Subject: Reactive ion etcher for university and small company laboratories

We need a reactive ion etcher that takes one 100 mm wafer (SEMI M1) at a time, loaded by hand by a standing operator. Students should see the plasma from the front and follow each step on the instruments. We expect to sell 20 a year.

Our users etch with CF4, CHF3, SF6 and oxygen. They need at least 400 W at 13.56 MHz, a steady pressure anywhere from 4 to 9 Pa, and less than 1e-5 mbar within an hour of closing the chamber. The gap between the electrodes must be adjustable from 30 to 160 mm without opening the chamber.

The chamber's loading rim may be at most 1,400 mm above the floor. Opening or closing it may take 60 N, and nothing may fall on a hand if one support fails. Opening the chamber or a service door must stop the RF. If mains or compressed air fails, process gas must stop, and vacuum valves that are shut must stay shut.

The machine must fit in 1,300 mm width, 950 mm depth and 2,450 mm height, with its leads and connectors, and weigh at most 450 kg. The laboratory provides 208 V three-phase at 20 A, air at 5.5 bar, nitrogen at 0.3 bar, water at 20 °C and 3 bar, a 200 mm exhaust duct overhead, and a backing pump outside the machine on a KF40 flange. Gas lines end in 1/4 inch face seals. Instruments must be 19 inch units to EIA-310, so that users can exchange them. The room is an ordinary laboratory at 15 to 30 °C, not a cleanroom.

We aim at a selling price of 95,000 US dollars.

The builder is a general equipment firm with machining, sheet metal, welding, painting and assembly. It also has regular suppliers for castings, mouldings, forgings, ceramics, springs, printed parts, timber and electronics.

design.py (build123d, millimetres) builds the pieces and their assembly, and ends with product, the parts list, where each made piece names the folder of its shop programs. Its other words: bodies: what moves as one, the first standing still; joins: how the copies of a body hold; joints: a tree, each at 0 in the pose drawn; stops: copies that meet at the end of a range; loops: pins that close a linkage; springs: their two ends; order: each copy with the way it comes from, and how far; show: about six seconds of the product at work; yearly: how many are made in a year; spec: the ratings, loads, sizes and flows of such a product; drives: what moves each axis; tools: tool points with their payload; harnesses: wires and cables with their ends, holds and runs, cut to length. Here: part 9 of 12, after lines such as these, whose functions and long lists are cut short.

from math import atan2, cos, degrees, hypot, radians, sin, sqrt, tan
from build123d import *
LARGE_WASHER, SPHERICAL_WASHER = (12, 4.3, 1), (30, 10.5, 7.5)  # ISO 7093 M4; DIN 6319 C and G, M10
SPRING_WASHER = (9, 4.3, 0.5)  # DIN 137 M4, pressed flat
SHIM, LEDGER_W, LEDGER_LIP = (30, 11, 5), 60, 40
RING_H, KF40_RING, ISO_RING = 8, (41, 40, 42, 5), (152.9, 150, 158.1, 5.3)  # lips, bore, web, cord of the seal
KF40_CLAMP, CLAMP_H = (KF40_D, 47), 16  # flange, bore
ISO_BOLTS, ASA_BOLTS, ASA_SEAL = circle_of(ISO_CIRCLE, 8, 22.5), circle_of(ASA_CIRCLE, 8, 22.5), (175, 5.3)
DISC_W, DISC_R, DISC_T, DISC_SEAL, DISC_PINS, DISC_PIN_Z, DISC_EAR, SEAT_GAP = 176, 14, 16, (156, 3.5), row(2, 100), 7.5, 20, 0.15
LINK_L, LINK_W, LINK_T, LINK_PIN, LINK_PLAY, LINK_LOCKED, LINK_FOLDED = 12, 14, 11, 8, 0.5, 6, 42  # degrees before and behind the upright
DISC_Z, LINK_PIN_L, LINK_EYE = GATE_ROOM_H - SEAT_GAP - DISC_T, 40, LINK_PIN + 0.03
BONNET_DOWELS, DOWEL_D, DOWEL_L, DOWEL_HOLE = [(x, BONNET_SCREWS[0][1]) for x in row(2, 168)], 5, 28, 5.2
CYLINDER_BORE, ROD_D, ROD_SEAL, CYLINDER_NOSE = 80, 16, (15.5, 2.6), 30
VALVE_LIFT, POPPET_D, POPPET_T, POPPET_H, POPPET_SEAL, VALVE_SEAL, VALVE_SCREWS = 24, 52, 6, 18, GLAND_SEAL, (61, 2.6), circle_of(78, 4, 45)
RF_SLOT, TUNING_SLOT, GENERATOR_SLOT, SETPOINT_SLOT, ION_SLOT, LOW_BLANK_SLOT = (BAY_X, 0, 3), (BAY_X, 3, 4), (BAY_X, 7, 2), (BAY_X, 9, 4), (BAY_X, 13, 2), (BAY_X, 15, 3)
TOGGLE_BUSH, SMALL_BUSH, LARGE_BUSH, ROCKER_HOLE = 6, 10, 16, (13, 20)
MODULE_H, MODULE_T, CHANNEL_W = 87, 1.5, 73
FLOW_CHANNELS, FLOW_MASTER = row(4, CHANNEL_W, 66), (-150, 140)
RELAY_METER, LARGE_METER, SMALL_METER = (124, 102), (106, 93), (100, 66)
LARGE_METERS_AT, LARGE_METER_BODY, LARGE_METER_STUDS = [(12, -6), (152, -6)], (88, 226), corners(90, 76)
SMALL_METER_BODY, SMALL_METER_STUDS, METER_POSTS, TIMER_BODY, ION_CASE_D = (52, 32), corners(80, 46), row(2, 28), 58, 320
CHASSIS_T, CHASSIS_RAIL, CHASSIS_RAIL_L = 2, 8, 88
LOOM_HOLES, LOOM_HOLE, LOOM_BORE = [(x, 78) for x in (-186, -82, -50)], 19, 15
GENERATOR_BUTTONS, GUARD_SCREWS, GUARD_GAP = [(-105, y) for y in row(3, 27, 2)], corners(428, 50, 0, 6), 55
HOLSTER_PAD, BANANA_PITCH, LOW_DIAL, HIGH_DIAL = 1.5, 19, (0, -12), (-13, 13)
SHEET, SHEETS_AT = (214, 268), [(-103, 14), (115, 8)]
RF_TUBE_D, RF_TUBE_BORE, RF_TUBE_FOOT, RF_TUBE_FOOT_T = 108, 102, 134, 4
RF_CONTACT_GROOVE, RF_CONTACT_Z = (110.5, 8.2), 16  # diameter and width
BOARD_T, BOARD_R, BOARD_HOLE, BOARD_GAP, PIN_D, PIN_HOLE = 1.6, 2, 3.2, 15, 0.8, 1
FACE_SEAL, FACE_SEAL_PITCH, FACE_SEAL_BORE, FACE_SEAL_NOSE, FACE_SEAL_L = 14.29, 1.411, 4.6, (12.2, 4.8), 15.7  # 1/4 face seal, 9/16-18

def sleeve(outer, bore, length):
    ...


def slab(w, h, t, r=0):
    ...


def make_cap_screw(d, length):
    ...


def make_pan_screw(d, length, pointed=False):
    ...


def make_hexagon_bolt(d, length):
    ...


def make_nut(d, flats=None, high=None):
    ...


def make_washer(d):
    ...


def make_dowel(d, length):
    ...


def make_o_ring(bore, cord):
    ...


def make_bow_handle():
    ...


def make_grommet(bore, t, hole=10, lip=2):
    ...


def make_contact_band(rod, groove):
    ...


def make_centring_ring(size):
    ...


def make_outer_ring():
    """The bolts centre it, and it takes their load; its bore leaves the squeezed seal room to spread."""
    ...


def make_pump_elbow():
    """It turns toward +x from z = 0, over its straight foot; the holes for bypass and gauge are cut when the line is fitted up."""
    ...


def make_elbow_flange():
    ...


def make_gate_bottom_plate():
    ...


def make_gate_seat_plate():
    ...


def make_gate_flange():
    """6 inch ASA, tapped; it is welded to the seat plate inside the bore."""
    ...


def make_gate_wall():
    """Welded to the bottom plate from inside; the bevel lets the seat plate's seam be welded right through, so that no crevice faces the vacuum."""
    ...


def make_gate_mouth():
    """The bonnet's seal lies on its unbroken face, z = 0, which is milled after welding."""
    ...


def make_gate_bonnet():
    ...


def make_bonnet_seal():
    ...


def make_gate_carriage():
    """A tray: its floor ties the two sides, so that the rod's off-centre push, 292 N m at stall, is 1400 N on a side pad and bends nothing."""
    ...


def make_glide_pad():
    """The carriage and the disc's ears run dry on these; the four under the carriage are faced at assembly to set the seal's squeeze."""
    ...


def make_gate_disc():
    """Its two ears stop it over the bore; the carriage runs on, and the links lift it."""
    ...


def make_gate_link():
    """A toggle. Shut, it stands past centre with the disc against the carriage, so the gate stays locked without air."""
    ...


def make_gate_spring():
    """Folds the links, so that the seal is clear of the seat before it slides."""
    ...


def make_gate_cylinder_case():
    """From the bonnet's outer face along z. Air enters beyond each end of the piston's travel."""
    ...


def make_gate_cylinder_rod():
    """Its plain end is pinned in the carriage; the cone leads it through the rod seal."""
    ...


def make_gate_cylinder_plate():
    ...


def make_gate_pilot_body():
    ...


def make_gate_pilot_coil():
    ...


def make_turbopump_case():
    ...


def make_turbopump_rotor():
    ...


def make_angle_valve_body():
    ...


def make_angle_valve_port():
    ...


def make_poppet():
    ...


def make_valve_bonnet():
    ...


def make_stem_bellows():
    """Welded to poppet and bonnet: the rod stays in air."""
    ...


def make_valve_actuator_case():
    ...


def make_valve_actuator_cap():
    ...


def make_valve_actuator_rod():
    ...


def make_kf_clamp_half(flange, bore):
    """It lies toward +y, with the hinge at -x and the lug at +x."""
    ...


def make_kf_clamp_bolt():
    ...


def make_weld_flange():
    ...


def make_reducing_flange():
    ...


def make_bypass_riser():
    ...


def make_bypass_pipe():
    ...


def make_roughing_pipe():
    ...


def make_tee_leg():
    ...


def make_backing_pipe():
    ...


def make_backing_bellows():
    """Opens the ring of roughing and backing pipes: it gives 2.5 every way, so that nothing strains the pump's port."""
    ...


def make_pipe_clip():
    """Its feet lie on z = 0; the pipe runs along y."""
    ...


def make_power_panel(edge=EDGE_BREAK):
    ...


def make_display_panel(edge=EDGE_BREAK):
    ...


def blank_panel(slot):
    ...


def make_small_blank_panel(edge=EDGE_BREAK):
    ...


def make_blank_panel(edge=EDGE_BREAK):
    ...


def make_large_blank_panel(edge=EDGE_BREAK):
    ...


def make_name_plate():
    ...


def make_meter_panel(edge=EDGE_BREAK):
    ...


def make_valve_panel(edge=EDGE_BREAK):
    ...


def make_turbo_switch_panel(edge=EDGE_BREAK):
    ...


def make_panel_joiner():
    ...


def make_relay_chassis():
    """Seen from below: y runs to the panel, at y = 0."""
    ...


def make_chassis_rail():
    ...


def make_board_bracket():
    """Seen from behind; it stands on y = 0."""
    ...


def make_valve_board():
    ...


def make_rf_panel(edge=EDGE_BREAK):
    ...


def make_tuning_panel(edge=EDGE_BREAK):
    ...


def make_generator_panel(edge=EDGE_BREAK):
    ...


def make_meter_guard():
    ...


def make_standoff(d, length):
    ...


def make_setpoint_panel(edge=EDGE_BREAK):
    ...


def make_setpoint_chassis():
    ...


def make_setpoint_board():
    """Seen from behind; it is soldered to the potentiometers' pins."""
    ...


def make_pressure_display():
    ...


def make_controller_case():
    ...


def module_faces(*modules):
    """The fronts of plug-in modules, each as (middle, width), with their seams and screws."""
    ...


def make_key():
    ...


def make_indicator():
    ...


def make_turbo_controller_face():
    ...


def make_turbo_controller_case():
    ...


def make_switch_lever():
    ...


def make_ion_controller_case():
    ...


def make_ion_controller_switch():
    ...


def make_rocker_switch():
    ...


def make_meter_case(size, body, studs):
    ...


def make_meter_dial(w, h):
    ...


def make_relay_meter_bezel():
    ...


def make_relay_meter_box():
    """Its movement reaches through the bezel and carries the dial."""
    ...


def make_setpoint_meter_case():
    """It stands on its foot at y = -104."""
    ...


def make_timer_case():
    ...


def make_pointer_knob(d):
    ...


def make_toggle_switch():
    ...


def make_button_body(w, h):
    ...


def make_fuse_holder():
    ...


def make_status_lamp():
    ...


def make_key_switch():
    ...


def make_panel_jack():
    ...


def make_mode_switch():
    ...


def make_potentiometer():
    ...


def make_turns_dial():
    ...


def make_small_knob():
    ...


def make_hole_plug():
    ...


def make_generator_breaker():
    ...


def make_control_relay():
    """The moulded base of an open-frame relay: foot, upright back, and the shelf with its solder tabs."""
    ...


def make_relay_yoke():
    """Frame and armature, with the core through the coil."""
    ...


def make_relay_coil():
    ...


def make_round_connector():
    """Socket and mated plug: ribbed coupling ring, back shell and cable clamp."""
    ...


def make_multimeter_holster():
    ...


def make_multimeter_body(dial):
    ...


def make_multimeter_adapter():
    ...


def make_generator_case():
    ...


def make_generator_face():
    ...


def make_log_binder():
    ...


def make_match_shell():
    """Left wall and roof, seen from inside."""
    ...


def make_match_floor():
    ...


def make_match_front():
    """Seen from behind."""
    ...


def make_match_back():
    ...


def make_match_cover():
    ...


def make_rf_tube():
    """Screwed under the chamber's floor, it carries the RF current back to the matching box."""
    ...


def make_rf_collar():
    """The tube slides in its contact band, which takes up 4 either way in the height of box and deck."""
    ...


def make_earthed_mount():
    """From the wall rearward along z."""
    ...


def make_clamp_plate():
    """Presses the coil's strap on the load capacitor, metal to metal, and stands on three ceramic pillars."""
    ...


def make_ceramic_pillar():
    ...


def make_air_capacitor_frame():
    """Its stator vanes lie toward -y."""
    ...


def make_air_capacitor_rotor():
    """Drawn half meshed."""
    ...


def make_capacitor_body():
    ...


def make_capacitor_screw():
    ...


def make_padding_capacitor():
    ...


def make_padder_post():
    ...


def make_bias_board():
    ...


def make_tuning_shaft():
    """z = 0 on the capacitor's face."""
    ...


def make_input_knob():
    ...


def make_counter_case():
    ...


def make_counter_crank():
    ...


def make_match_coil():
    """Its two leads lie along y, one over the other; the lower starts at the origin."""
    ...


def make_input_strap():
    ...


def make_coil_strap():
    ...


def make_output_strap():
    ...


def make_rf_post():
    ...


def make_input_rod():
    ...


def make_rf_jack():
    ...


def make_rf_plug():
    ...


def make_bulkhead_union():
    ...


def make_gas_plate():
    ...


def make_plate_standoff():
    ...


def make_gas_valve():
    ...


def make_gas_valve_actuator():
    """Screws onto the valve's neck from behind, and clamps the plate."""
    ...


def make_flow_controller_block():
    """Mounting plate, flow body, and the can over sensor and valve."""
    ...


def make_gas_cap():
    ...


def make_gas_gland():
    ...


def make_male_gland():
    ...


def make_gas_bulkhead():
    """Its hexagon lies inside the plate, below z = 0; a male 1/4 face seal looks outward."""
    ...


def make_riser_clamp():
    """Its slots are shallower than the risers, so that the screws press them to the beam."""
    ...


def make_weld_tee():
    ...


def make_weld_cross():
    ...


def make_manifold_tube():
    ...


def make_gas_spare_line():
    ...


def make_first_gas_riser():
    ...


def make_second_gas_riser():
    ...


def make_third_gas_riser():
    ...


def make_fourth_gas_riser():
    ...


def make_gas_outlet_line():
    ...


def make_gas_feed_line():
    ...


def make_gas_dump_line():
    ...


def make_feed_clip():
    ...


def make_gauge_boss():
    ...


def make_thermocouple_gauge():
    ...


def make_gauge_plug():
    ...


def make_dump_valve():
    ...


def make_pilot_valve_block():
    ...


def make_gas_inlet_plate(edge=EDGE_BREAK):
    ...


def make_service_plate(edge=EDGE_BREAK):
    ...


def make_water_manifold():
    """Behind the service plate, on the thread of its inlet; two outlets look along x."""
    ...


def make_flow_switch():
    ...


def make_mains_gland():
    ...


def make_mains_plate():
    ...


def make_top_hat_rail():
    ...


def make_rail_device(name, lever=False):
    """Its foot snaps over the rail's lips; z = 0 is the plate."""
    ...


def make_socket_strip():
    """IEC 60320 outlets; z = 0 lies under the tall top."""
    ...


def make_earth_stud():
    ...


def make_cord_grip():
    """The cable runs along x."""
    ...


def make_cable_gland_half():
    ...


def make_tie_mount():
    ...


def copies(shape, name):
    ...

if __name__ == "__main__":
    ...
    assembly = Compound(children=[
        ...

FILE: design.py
        *copies(make_outer_ring(), "Outer ring"),  # Outer ring
        *copies(make_o_ring(*ISO_RING[2:]), "Large centring seal"),  # Large centring seal
        *copies(make_hexagon_bolt(10, 90), "Bolt M10x90 A2"),  # Bolt M10x90 A2
        *copies(make_nut(10), "Nut M10 A2"),  # Nut M10 A2
        *copies(make_pump_elbow(), "Pump elbow"),  # Pump elbow
        *copies(make_elbow_flange(), "Elbow flange"),  # Elbow flange
        *copies(make_o_ring(*ASA_SEAL), "Elbow seal"),  # Elbow seal
        *copies(make_washer(16), "Washer M16 A2"),  # Washer M16 A2
        *copies(make_hexagon_bolt(16, 40), "Bolt M16x40 A2"),  # Bolt M16x40 A2
        *copies(make_gate_bottom_plate(), "Gate bottom plate"),  # Gate bottom plate
        *copies(make_gate_wall(), "Gate wall"),  # Gate wall
        *copies(make_gate_seat_plate(), "Gate seat plate"),  # Gate seat plate
        *copies(make_gate_flange(), "Gate flange"),  # Gate flange
        *copies(make_gate_mouth(), "Gate mouth"),  # Gate mouth
        *copies(make_gate_carriage(), "Gate carriage"),  # Gate carriage
        *copies(make_glide_pad(), "Glide pad"),  # Glide pad
        *copies(make_gate_disc(), "Gate disc"),  # Gate disc
        *copies(make_gate_spring(), "Gate spring"),  # Gate spring
        *copies(make_o_ring(*DISC_SEAL), "Gate seal"),  # Gate seal
        *copies(make_gate_link(), "Gate link"),  # Gate link
        *copies(make_dowel(LINK_PIN, LINK_PIN_L), "Dowel pin 8x40 A2"),  # Dowel pin 8x40 A2
        *copies(make_dowel(DOWEL_D, DOWEL_L), "Dowel pin 5x28 A2"),  # Dowel pin 5x28 A2
        *copies(make_gate_bonnet(), "Gate bonnet"),  # Gate bonnet
        *copies(make_bonnet_seal(), "Bonnet seal"),  # Bonnet seal
        *copies(make_o_ring(*ROD_SEAL), "Rod seal"),  # Rod seal
        *copies(make_gate_cylinder_case(), "Gate cylinder case"),  # Gate cylinder case
        *copies(make_gate_cylinder_rod(), "Gate cylinder rod"),  # Gate cylinder rod
        *copies(make_gate_cylinder_plate(), "Gate cylinder plate"),  # Gate cylinder plate
        *copies(make_gate_pilot_body(), "Gate pilot body"),  # Gate pilot body
        *copies(make_gate_pilot_coil(), "Gate pilot coil"),  # Gate pilot coil
        *copies(sleeve(*SHIM), "Gate shim"),  # Gate shim
        *copies(sleeve(*SPHERICAL_WASHER), "Gate foot washer"),  # Gate foot washer
        *copies(make_turbopump_case(), "Turbopump case"),  # Turbopump case
        *copies(make_turbopump_rotor(), "Turbopump rotor"),  # Turbopump rotor
        *copies(make_hexagon_bolt(10, 30), "Bolt M10x30 A2"),  # Bolt M10x30 A2
        *copies(make_angle_valve_body(), "Angle valve body"),  # Angle valve body
        *copies(make_angle_valve_port(), "Angle valve port"),  # Angle valve port
        *copies(make_poppet(), "Poppet"),  # Poppet
        *copies(make_valve_bonnet(), "Valve bonnet"),  # Valve bonnet
        *copies(make_stem_bellows(), "Stem bellows"),  # Stem bellows
        *copies(make_o_ring(*VALVE_SEAL), "Actuator seal"),  # Actuator seal
        *copies(make_valve_actuator_case(), "Valve actuator case"),  # Valve actuator case

        *copies(make_valve_actuator_cap(), "Valve actuator cap"),  # Valve actuator cap
        *copies(make_valve_actuator_rod(), "Valve actuator rod"),  # Valve actuator rod
        *copies(make_cap_screw(4, 20), "Cap screw M4x20 A2"),  # Cap screw M4x20 A2
        *copies(make_weld_flange(), "Weld flange"),  # Weld flange
        *copies(make_reducing_flange(), "Reducing flange"),  # Reducing flange
        *copies(make_bypass_riser(), "Bypass riser"),  # Bypass riser
        *copies(make_bypass_pipe(), "Bypass pipe"),  # Bypass pipe
        *copies(make_roughing_pipe(), "Roughing pipe"),  # Roughing pipe
        *copies(make_tee_leg(), "Tee leg"),  # Tee leg
        *copies(make_backing_pipe(), "Backing pipe"),  # Backing pipe
        *copies(make_backing_bellows(), "Backing bellows"),  # Backing bellows
        *copies(make_pipe_clip(), "Pipe clip"),  # Pipe clip
        *copies(make_centring_ring(KF40_RING), "Centring ring"),  # Centring ring
        *copies(make_o_ring(*KF40_RING[2:]), "Centring seal"),  # Centring seal
        *copies(make_kf_clamp_half(*KF40_CLAMP), "Clamp half"),  # Clamp half
        *copies(make_kf_clamp_bolt(), "Clamp bolt"),  # Clamp bolt
        *copies(make_power_panel(), "Power panel"),  # Power panel
        *copies(make_display_panel(), "Display panel"),  # Display panel
        *copies(make_small_blank_panel(), "Small blank panel"),  # Small blank panel
        *copies(make_name_plate(), "Name plate"),  # Name plate
        *copies(make_meter_panel(), "Meter panel"),  # Meter panel
        *copies(make_valve_panel(), "Valve panel"),  # Valve panel
        *copies(make_turbo_switch_panel(), "Turbo switch panel"),  # Turbo switch panel
        *copies(make_panel_joiner(), "Panel joiner"),  # Panel joiner
        *copies(make_relay_chassis(), "Relay chassis"),  # Relay chassis
        *copies(make_chassis_rail(), "Chassis rail"),  # Chassis rail
        *copies(make_blank_panel(), "Blank panel"),  # Blank panel
        *copies(make_large_blank_panel(), "Large blank panel"),  # Large blank panel
        *copies(make_rf_panel(), "RF panel"),  # RF panel
        *copies(make_tuning_panel(), "Tuning panel"),  # Tuning panel
        *copies(make_generator_panel(), "Generator panel"),  # Generator panel
        *copies(make_standoff(4, GUARD_GAP), "Guard standoff"),  # Guard standoff
        *copies(make_meter_guard(), "Meter guard"),  # Meter guard
        *copies(make_pan_screw(4, 10), "Pan screw M4x10"),  # Pan screw M4x10
        *copies(make_setpoint_panel(), "Setpoint panel"),  # Setpoint panel
        *copies(make_setpoint_chassis(), "Setpoint chassis"),  # Setpoint chassis
        *copies(make_bow_handle(), "Setpoint handle"),  # Setpoint handle
        *copies(make_toggle_switch(), "Toggle switch"),  # Toggle switch
        *copies(make_nut(TOGGLE_BUSH, 11, 2.5), "Toggle nut"),  # Toggle nut
        *copies(make_button_body(27, 22), "Button body"),  # Button body
        *copies(slab(25, 20, 4, 1), "Red button lens"),  # Red button lens
        *copies(slab(19, 15, 4, 1), "White button lens"),  # White button lens
        *copies(make_button_body(21, 22), "Square button body"),  # Square button body
        *copies(slab(19, 20, 4, 1), "Square button lens"),  # Square button lens
        *copies(make_fuse_holder(), "Fuse holder"),  # Fuse holder
        *copies(make_status_lamp(), "Status lamp"),  # Status lamp
        *copies(make_key_switch(), "Key switch"),  # Key switch
        *copies(make_rocker_switch(), "Rocker switch"),  # Rocker switch
        *copies(make_panel_jack(), "Panel jack"),  # Panel jack
        *copies(make_mode_switch(), "Mode switch"),  # Mode switch
        *copies(make_turns_dial(), "Turns dial"),  # Turns dial
        *copies(make_small_knob(), "Small knob"),  # Small knob
        *copies(make_potentiometer(), "Potentiometer"),  # Potentiometer
        *copies(make_hole_plug(), "Hole plug"),  # Hole plug
        *copies(make_generator_breaker(), "Generator breaker"),  # Generator breaker
        *copies(make_pan_screw(3, 8), "Pan screw M3x8"),  # Pan screw M3x8
        *copies(make_control_relay(), "Control relay"),  # Control relay
        *copies(make_relay_yoke(), "Relay yoke"),  # Relay yoke
        *copies(make_relay_coil(), "Relay coil"),  # Relay coil
        *copies(make_round_connector(), "Round connector"),  # Round connector
        *copies(make_nut(LARGE_BUSH, 19, 3), "Large panel nut"),  # Large panel nut
        *copies(make_nut(SMALL_BUSH, 13, 2.5), "Small panel nut"),  # Small panel nut
        *copies(make_board_bracket(), "Board bracket"),  # Board bracket
        *copies(make_valve_board(), "Valve board"),  # Valve board
        *copies(make_standoff(3, BOARD_GAP), "Board standoff"),  # Board standoff
        *copies(make_grommet(LOOM_BORE, CHASSIS_T, LOOM_HOLE), "Loom grommet"),  # Loom grommet
        *copies(make_setpoint_board(), "Setpoint board"),  # Setpoint board
        *copies(make_relay_meter_bezel(), "Relay meter bezel"),  # Relay meter bezel
        *copies(make_relay_meter_box(), "Relay meter box"),  # Relay meter box
        *copies(make_meter_case(LARGE_METER, LARGE_METER_BODY, LARGE_METER_STUDS), "Large meter case"),  # Large meter case
        *copies(make_meter_dial(*LARGE_METER), "Large meter dial"),  # Large meter dial
        *copies(make_meter_case(SMALL_METER, SMALL_METER_BODY, SMALL_METER_STUDS), "Small meter case"),  # Small meter case
        *copies(make_meter_dial(*SMALL_METER), "Small meter dial"),  # Small meter dial
        *copies(make_timer_case(), "Timer case"),  # Timer case
        *copies(make_pointer_knob(25), "Timer knob"),  # Timer knob
        *copies(make_counter_case(), "Counter case"),  # Counter case
        *copies(slab(13, 22, 1, 2), "Counter window"),  # Counter window
        *copies(make_nut(3), "Nut M3"),  # Nut M3
        *copies(make_setpoint_meter_case(), "Setpoint meter case"),  # Setpoint meter case
        *copies(slab(82, 70, 9, 2), "Setpoint meter bezel"),  # Setpoint meter bezel
        *copies(make_meter_dial(82, 70), "Setpoint meter dial"),  # Setpoint meter dial
        *copies(make_pressure_display(), "Pressure display"),  # Pressure display
        *copies(slab(64, 19, 1), "Pressure display lens"),  # Pressure display lens
        *copies(make_indicator(), "Pressure display lamp"),  # Pressure display lamp
        *copies(make_controller_case(), "Throttle controller case"),  # Throttle controller case
        *copies(module_faces((-86.5, 260), (130, 173)), "Throttle controller face"),  # Throttle controller face
        *copies(slab(110, 29, 1), "Throttle controller screen"),  # Throttle controller screen
        *copies(make_key(), "Throttle controller key"),  # Throttle controller key
        *copies(make_controller_case(), "Flow readout case"),  # Flow readout case
        *copies(module_faces(FLOW_MASTER, *[(x, CHANNEL_W) for x in FLOW_CHANNELS]), "Flow readout face"),  # Flow readout face
        *copies(slab(43, 19, 1), "Flow readout screen"),  # Flow readout screen
        *copies(make_indicator(), "Flow readout lamp"),  # Flow readout lamp
        *copies(make_key(), "Flow readout key"),  # Flow readout key
        *copies(make_turbo_controller_face(), "Turbo controller face"),  # Turbo controller face
        *copies(make_turbo_controller_case(), "Turbo controller case"),  # Turbo controller case
        *copies(make_switch_lever(), "Turbo controller switch"),  # Turbo controller switch
        *copies(make_indicator(), "Turbo controller lamp"),  # Turbo controller lamp
        *copies(blank_panel(ION_SLOT), "Ion controller face"),  # Ion controller face
        *copies(make_ion_controller_case(), "Ion controller case"),  # Ion controller case
        *copies(slab(114, 25, 1), "Ion controller screen"),  # Ion controller screen
        *copies(make_ion_controller_switch(), "Ion controller switch"),  # Ion controller switch
        *copies(make_multimeter_holster(), "Multimeter holster"),  # Multimeter holster
        *copies(make_multimeter_body(LOW_DIAL), "Grey multimeter"),  # Grey multimeter
        *copies(make_multimeter_body(HIGH_DIAL), "Yellow multimeter"),  # Yellow multimeter
        *copies(make_multimeter_body(HIGH_DIAL), "Dark multimeter"),  # Dark multimeter
        *copies(slab(58, 24, 0.6, 1), "Multimeter screen"),  # Multimeter screen
        *copies(make_multimeter_adapter(), "Multimeter adapter"),  # Multimeter adapter
        *copies(slab(*SHEET, 0.4), "Instruction sheet"),  # Instruction sheet
        *copies(make_log_binder(), "Log binder"),  # Log binder
        *copies(make_generator_case(), "Generator case"),  # Generator case
        *copies(make_generator_face(), "Generator face"),  # Generator face
        *copies(slab(81, 44, 4, 1), "Generator meter bezel"),  # Generator meter bezel
        *copies(slab(73, 33, 1, 1), "Generator meter dial"),  # Generator meter dial
        *copies(make_indicator(), "Generator lamp"),  # Generator lamp
        *copies(make_switch_lever(), "Generator switch"),  # Generator switch
        *copies(make_pointer_knob(22), "Generator knob"),  # Generator knob
        *copies(make_match_shell(), "Match shell"),  # Match shell
        *copies(make_match_floor(), "Match floor"),  # Match floor
        *copies(make_match_front(), "Match front"),  # Match front
        *copies(make_match_back(), "Match back"),  # Match back
        *copies(make_match_cover(), "Match cover"),  # Match cover
        *copies(make_rf_tube(), "RF tube"),  # RF tube
        *copies(make_rf_collar(), "RF collar"),  # RF collar
        *copies(make_contact_band(RF_TUBE_D, RF_CONTACT_GROOVE), "RF contact"),  # RF contact
        *copies(make_earthed_mount(), "Earthed mount"),  # Earthed mount
        *copies(make_ceramic_pillar(), "Ceramic pillar"),  # Ceramic pillar
        *copies(make_clamp_plate(), "Clamp plate"),  # Clamp plate
        *copies(sleeve(*SPRING_WASHER), "Spring washer M4 A2"),  # Spring washer M4 A2
        *copies(make_air_capacitor_frame(), "Air capacitor frame"),  # Air capacitor frame
        *copies(make_air_capacitor_rotor(), "Air capacitor rotor"),  # Air capacitor rotor
        *copies(make_capacitor_body(), "Capacitor body"),  # Capacitor body
        *copies(make_capacitor_screw(), "Capacitor screw"),  # Capacitor screw
        *copies(make_tuning_shaft(), "Tuning shaft"),  # Tuning shaft
        *copies(make_input_knob(), "Input knob"),  # Input knob
        *copies(make_counter_crank(), "Counter crank"),  # Counter crank
        *copies(make_match_coil(), "Match coil"),  # Match coil
        *copies(make_input_strap(), "Input strap"),  # Input strap
        *copies(make_output_strap(), "Output strap"),  # Output strap
        *copies(make_coil_strap(), "Coil strap"),  # Coil strap
        *copies(make_hexagon_bolt(6, 8), "Bolt M6x8 A2"),  # Bolt M6x8 A2
        *copies(make_rf_post(), "RF post"),  # RF post
        *copies(make_hexagon_bolt(6, 45), "Bolt M6x45 A2"),  # Bolt M6x45 A2
        *copies(make_input_rod(), "Input rod"),  # Input rod
        *copies(make_rf_jack(), "RF jack"),  # RF jack
        *copies(make_nut(15.88, 19, 3), "RF jack nut"),  # RF jack nut
        *copies(make_rf_plug(), "RF plug"),  # RF plug
        *copies(make_bulkhead_union(), "Bulkhead union"),  # Bulkhead union
        *copies(make_padder_post(), "Padder post"),  # Padder post
        *copies(make_padding_capacitor(), "Padding capacitor"),  # Padding capacitor
        *copies(make_bias_board(), "Bias board"),  # Bias board
        *copies(make_plate_standoff(), "Plate standoff"),  # Plate standoff
        *copies(make_gas_plate(), "Gas plate"),  # Gas plate
        *copies(make_gas_valve(), "Gas valve"),  # Gas valve
        *copies(make_gas_valve_actuator(), "Gas valve actuator"),  # Gas valve actuator
        *copies(make_flow_controller_block(), "Flow controller block"),  # Flow controller block
        *copies(make_gas_cap(), "Gas cap"),  # Gas cap
        *copies(make_gas_gland(), "Gas gland"),  # Gas gland
        *copies(make_male_gland(), "Male gland"),  # Male gland
        *copies(make_weld_cross(), "Weld cross"),  # Weld cross
        *copies(make_weld_tee(), "Weld tee"),  # Weld tee
        *copies(make_manifold_tube(), "Manifold tube"),  # Manifold tube
        *copies(make_first_gas_riser(), "First gas riser"),  # First gas riser
        *copies(make_second_gas_riser(), "Second gas riser"),  # Second gas riser
        *copies(make_third_gas_riser(), "Third gas riser"),  # Third gas riser
        *copies(make_fourth_gas_riser(), "Fourth gas riser"),  # Fourth gas riser
        *copies(make_gas_spare_line(), "Gas spare line"),  # Gas spare line
        *copies(make_gas_outlet_line(), "Gas outlet line"),  # Gas outlet line
        *copies(make_gas_feed_line(), "Gas feed line"),  # Gas feed line
        *copies(make_gas_dump_line(), "Gas dump line"),  # Gas dump line
        *copies(make_feed_clip(), "Feed clip"),  # Feed clip
        *copies(make_gauge_boss(), "Gauge boss"),  # Gauge boss
        *copies(make_thermocouple_gauge(), "Thermocouple gauge"),  # Thermocouple gauge
        *copies(make_gauge_plug(), "Gauge plug"),  # Gauge plug
        *copies(make_dump_valve(), "Dump valve"),  # Dump valve
        *copies(make_pilot_valve_block(), "Pilot valve block"),  # Pilot valve block
        *copies(make_gas_inlet_plate(), "Gas inlet plate"),  # Gas inlet plate
        *copies(make_gas_bulkhead(), "Gas bulkhead"),  # Gas bulkhead
        *copies(make_nut(FACE_SEAL, 19.05, 5), "Gas bulkhead nut"),  # Gas bulkhead nut
        *copies(make_riser_clamp(), "Riser clamp"),  # Riser clamp
        *copies(make_service_plate(), "Service plate"),  # Service plate
        *copies(make_water_manifold(), "Water manifold"),  # Water manifold
        *copies(make_flow_switch(), "Flow switch"),  # Flow switch
        *copies(make_mains_gland(), "Mains gland"),  # Mains gland
        *copies(make_nut(25, 32, 6), "Mains gland nut"),  # Mains gland nut
        *copies(make_mains_plate(), "Mains plate"),  # Mains plate
        *copies(make_top_hat_rail(), "Top hat rail"),  # Top hat rail
        *copies(make_rail_device("Main breaker", lever=True), "Main breaker"),  # Main breaker
        *copies(make_rail_device("Main contactor"), "Main contactor"),  # Main contactor
        *copies(make_rail_device("Branch breaker", lever=True), "Branch breaker"),  # Branch breaker
        *copies(make_rail_device("Control supply"), "Control supply"),  # Control supply
        *copies(make_rail_device("Safety relay"), "Safety relay"),  # Safety relay
        *copies(make_rail_device("Rail terminal"), "Rail terminal"),  # Rail terminal
        *copies(make_socket_strip(), "Socket strip"),  # Socket strip
        *copies(make_earth_stud(), "Earth stud"),  # Earth stud
        *copies(make_earth_stud(), "Panel earth stud"),  # Panel earth stud
        *copies(make_cord_grip(), "Cord grip"),  # Cord grip
        *copies(make_cable_gland_half(), "Cable gland half"),  # Cable gland half
        *copies(make_tie_mount(), "Tie mount"),  # Tie mount
    ])


# ---------------------------------------------------------------- Order of assembly


def xyz(point):
    return [round(v, 3) + 0.0 for v in Vector(point)]


def spot_of(place, x=0, y=0, z=0):
    return xyz((place * Pos(x, y, z)).position)


def axis_of(place, sense=1):
    return [round(sense * v, 6) + 0.0 for v in Plane(place).z_dir]
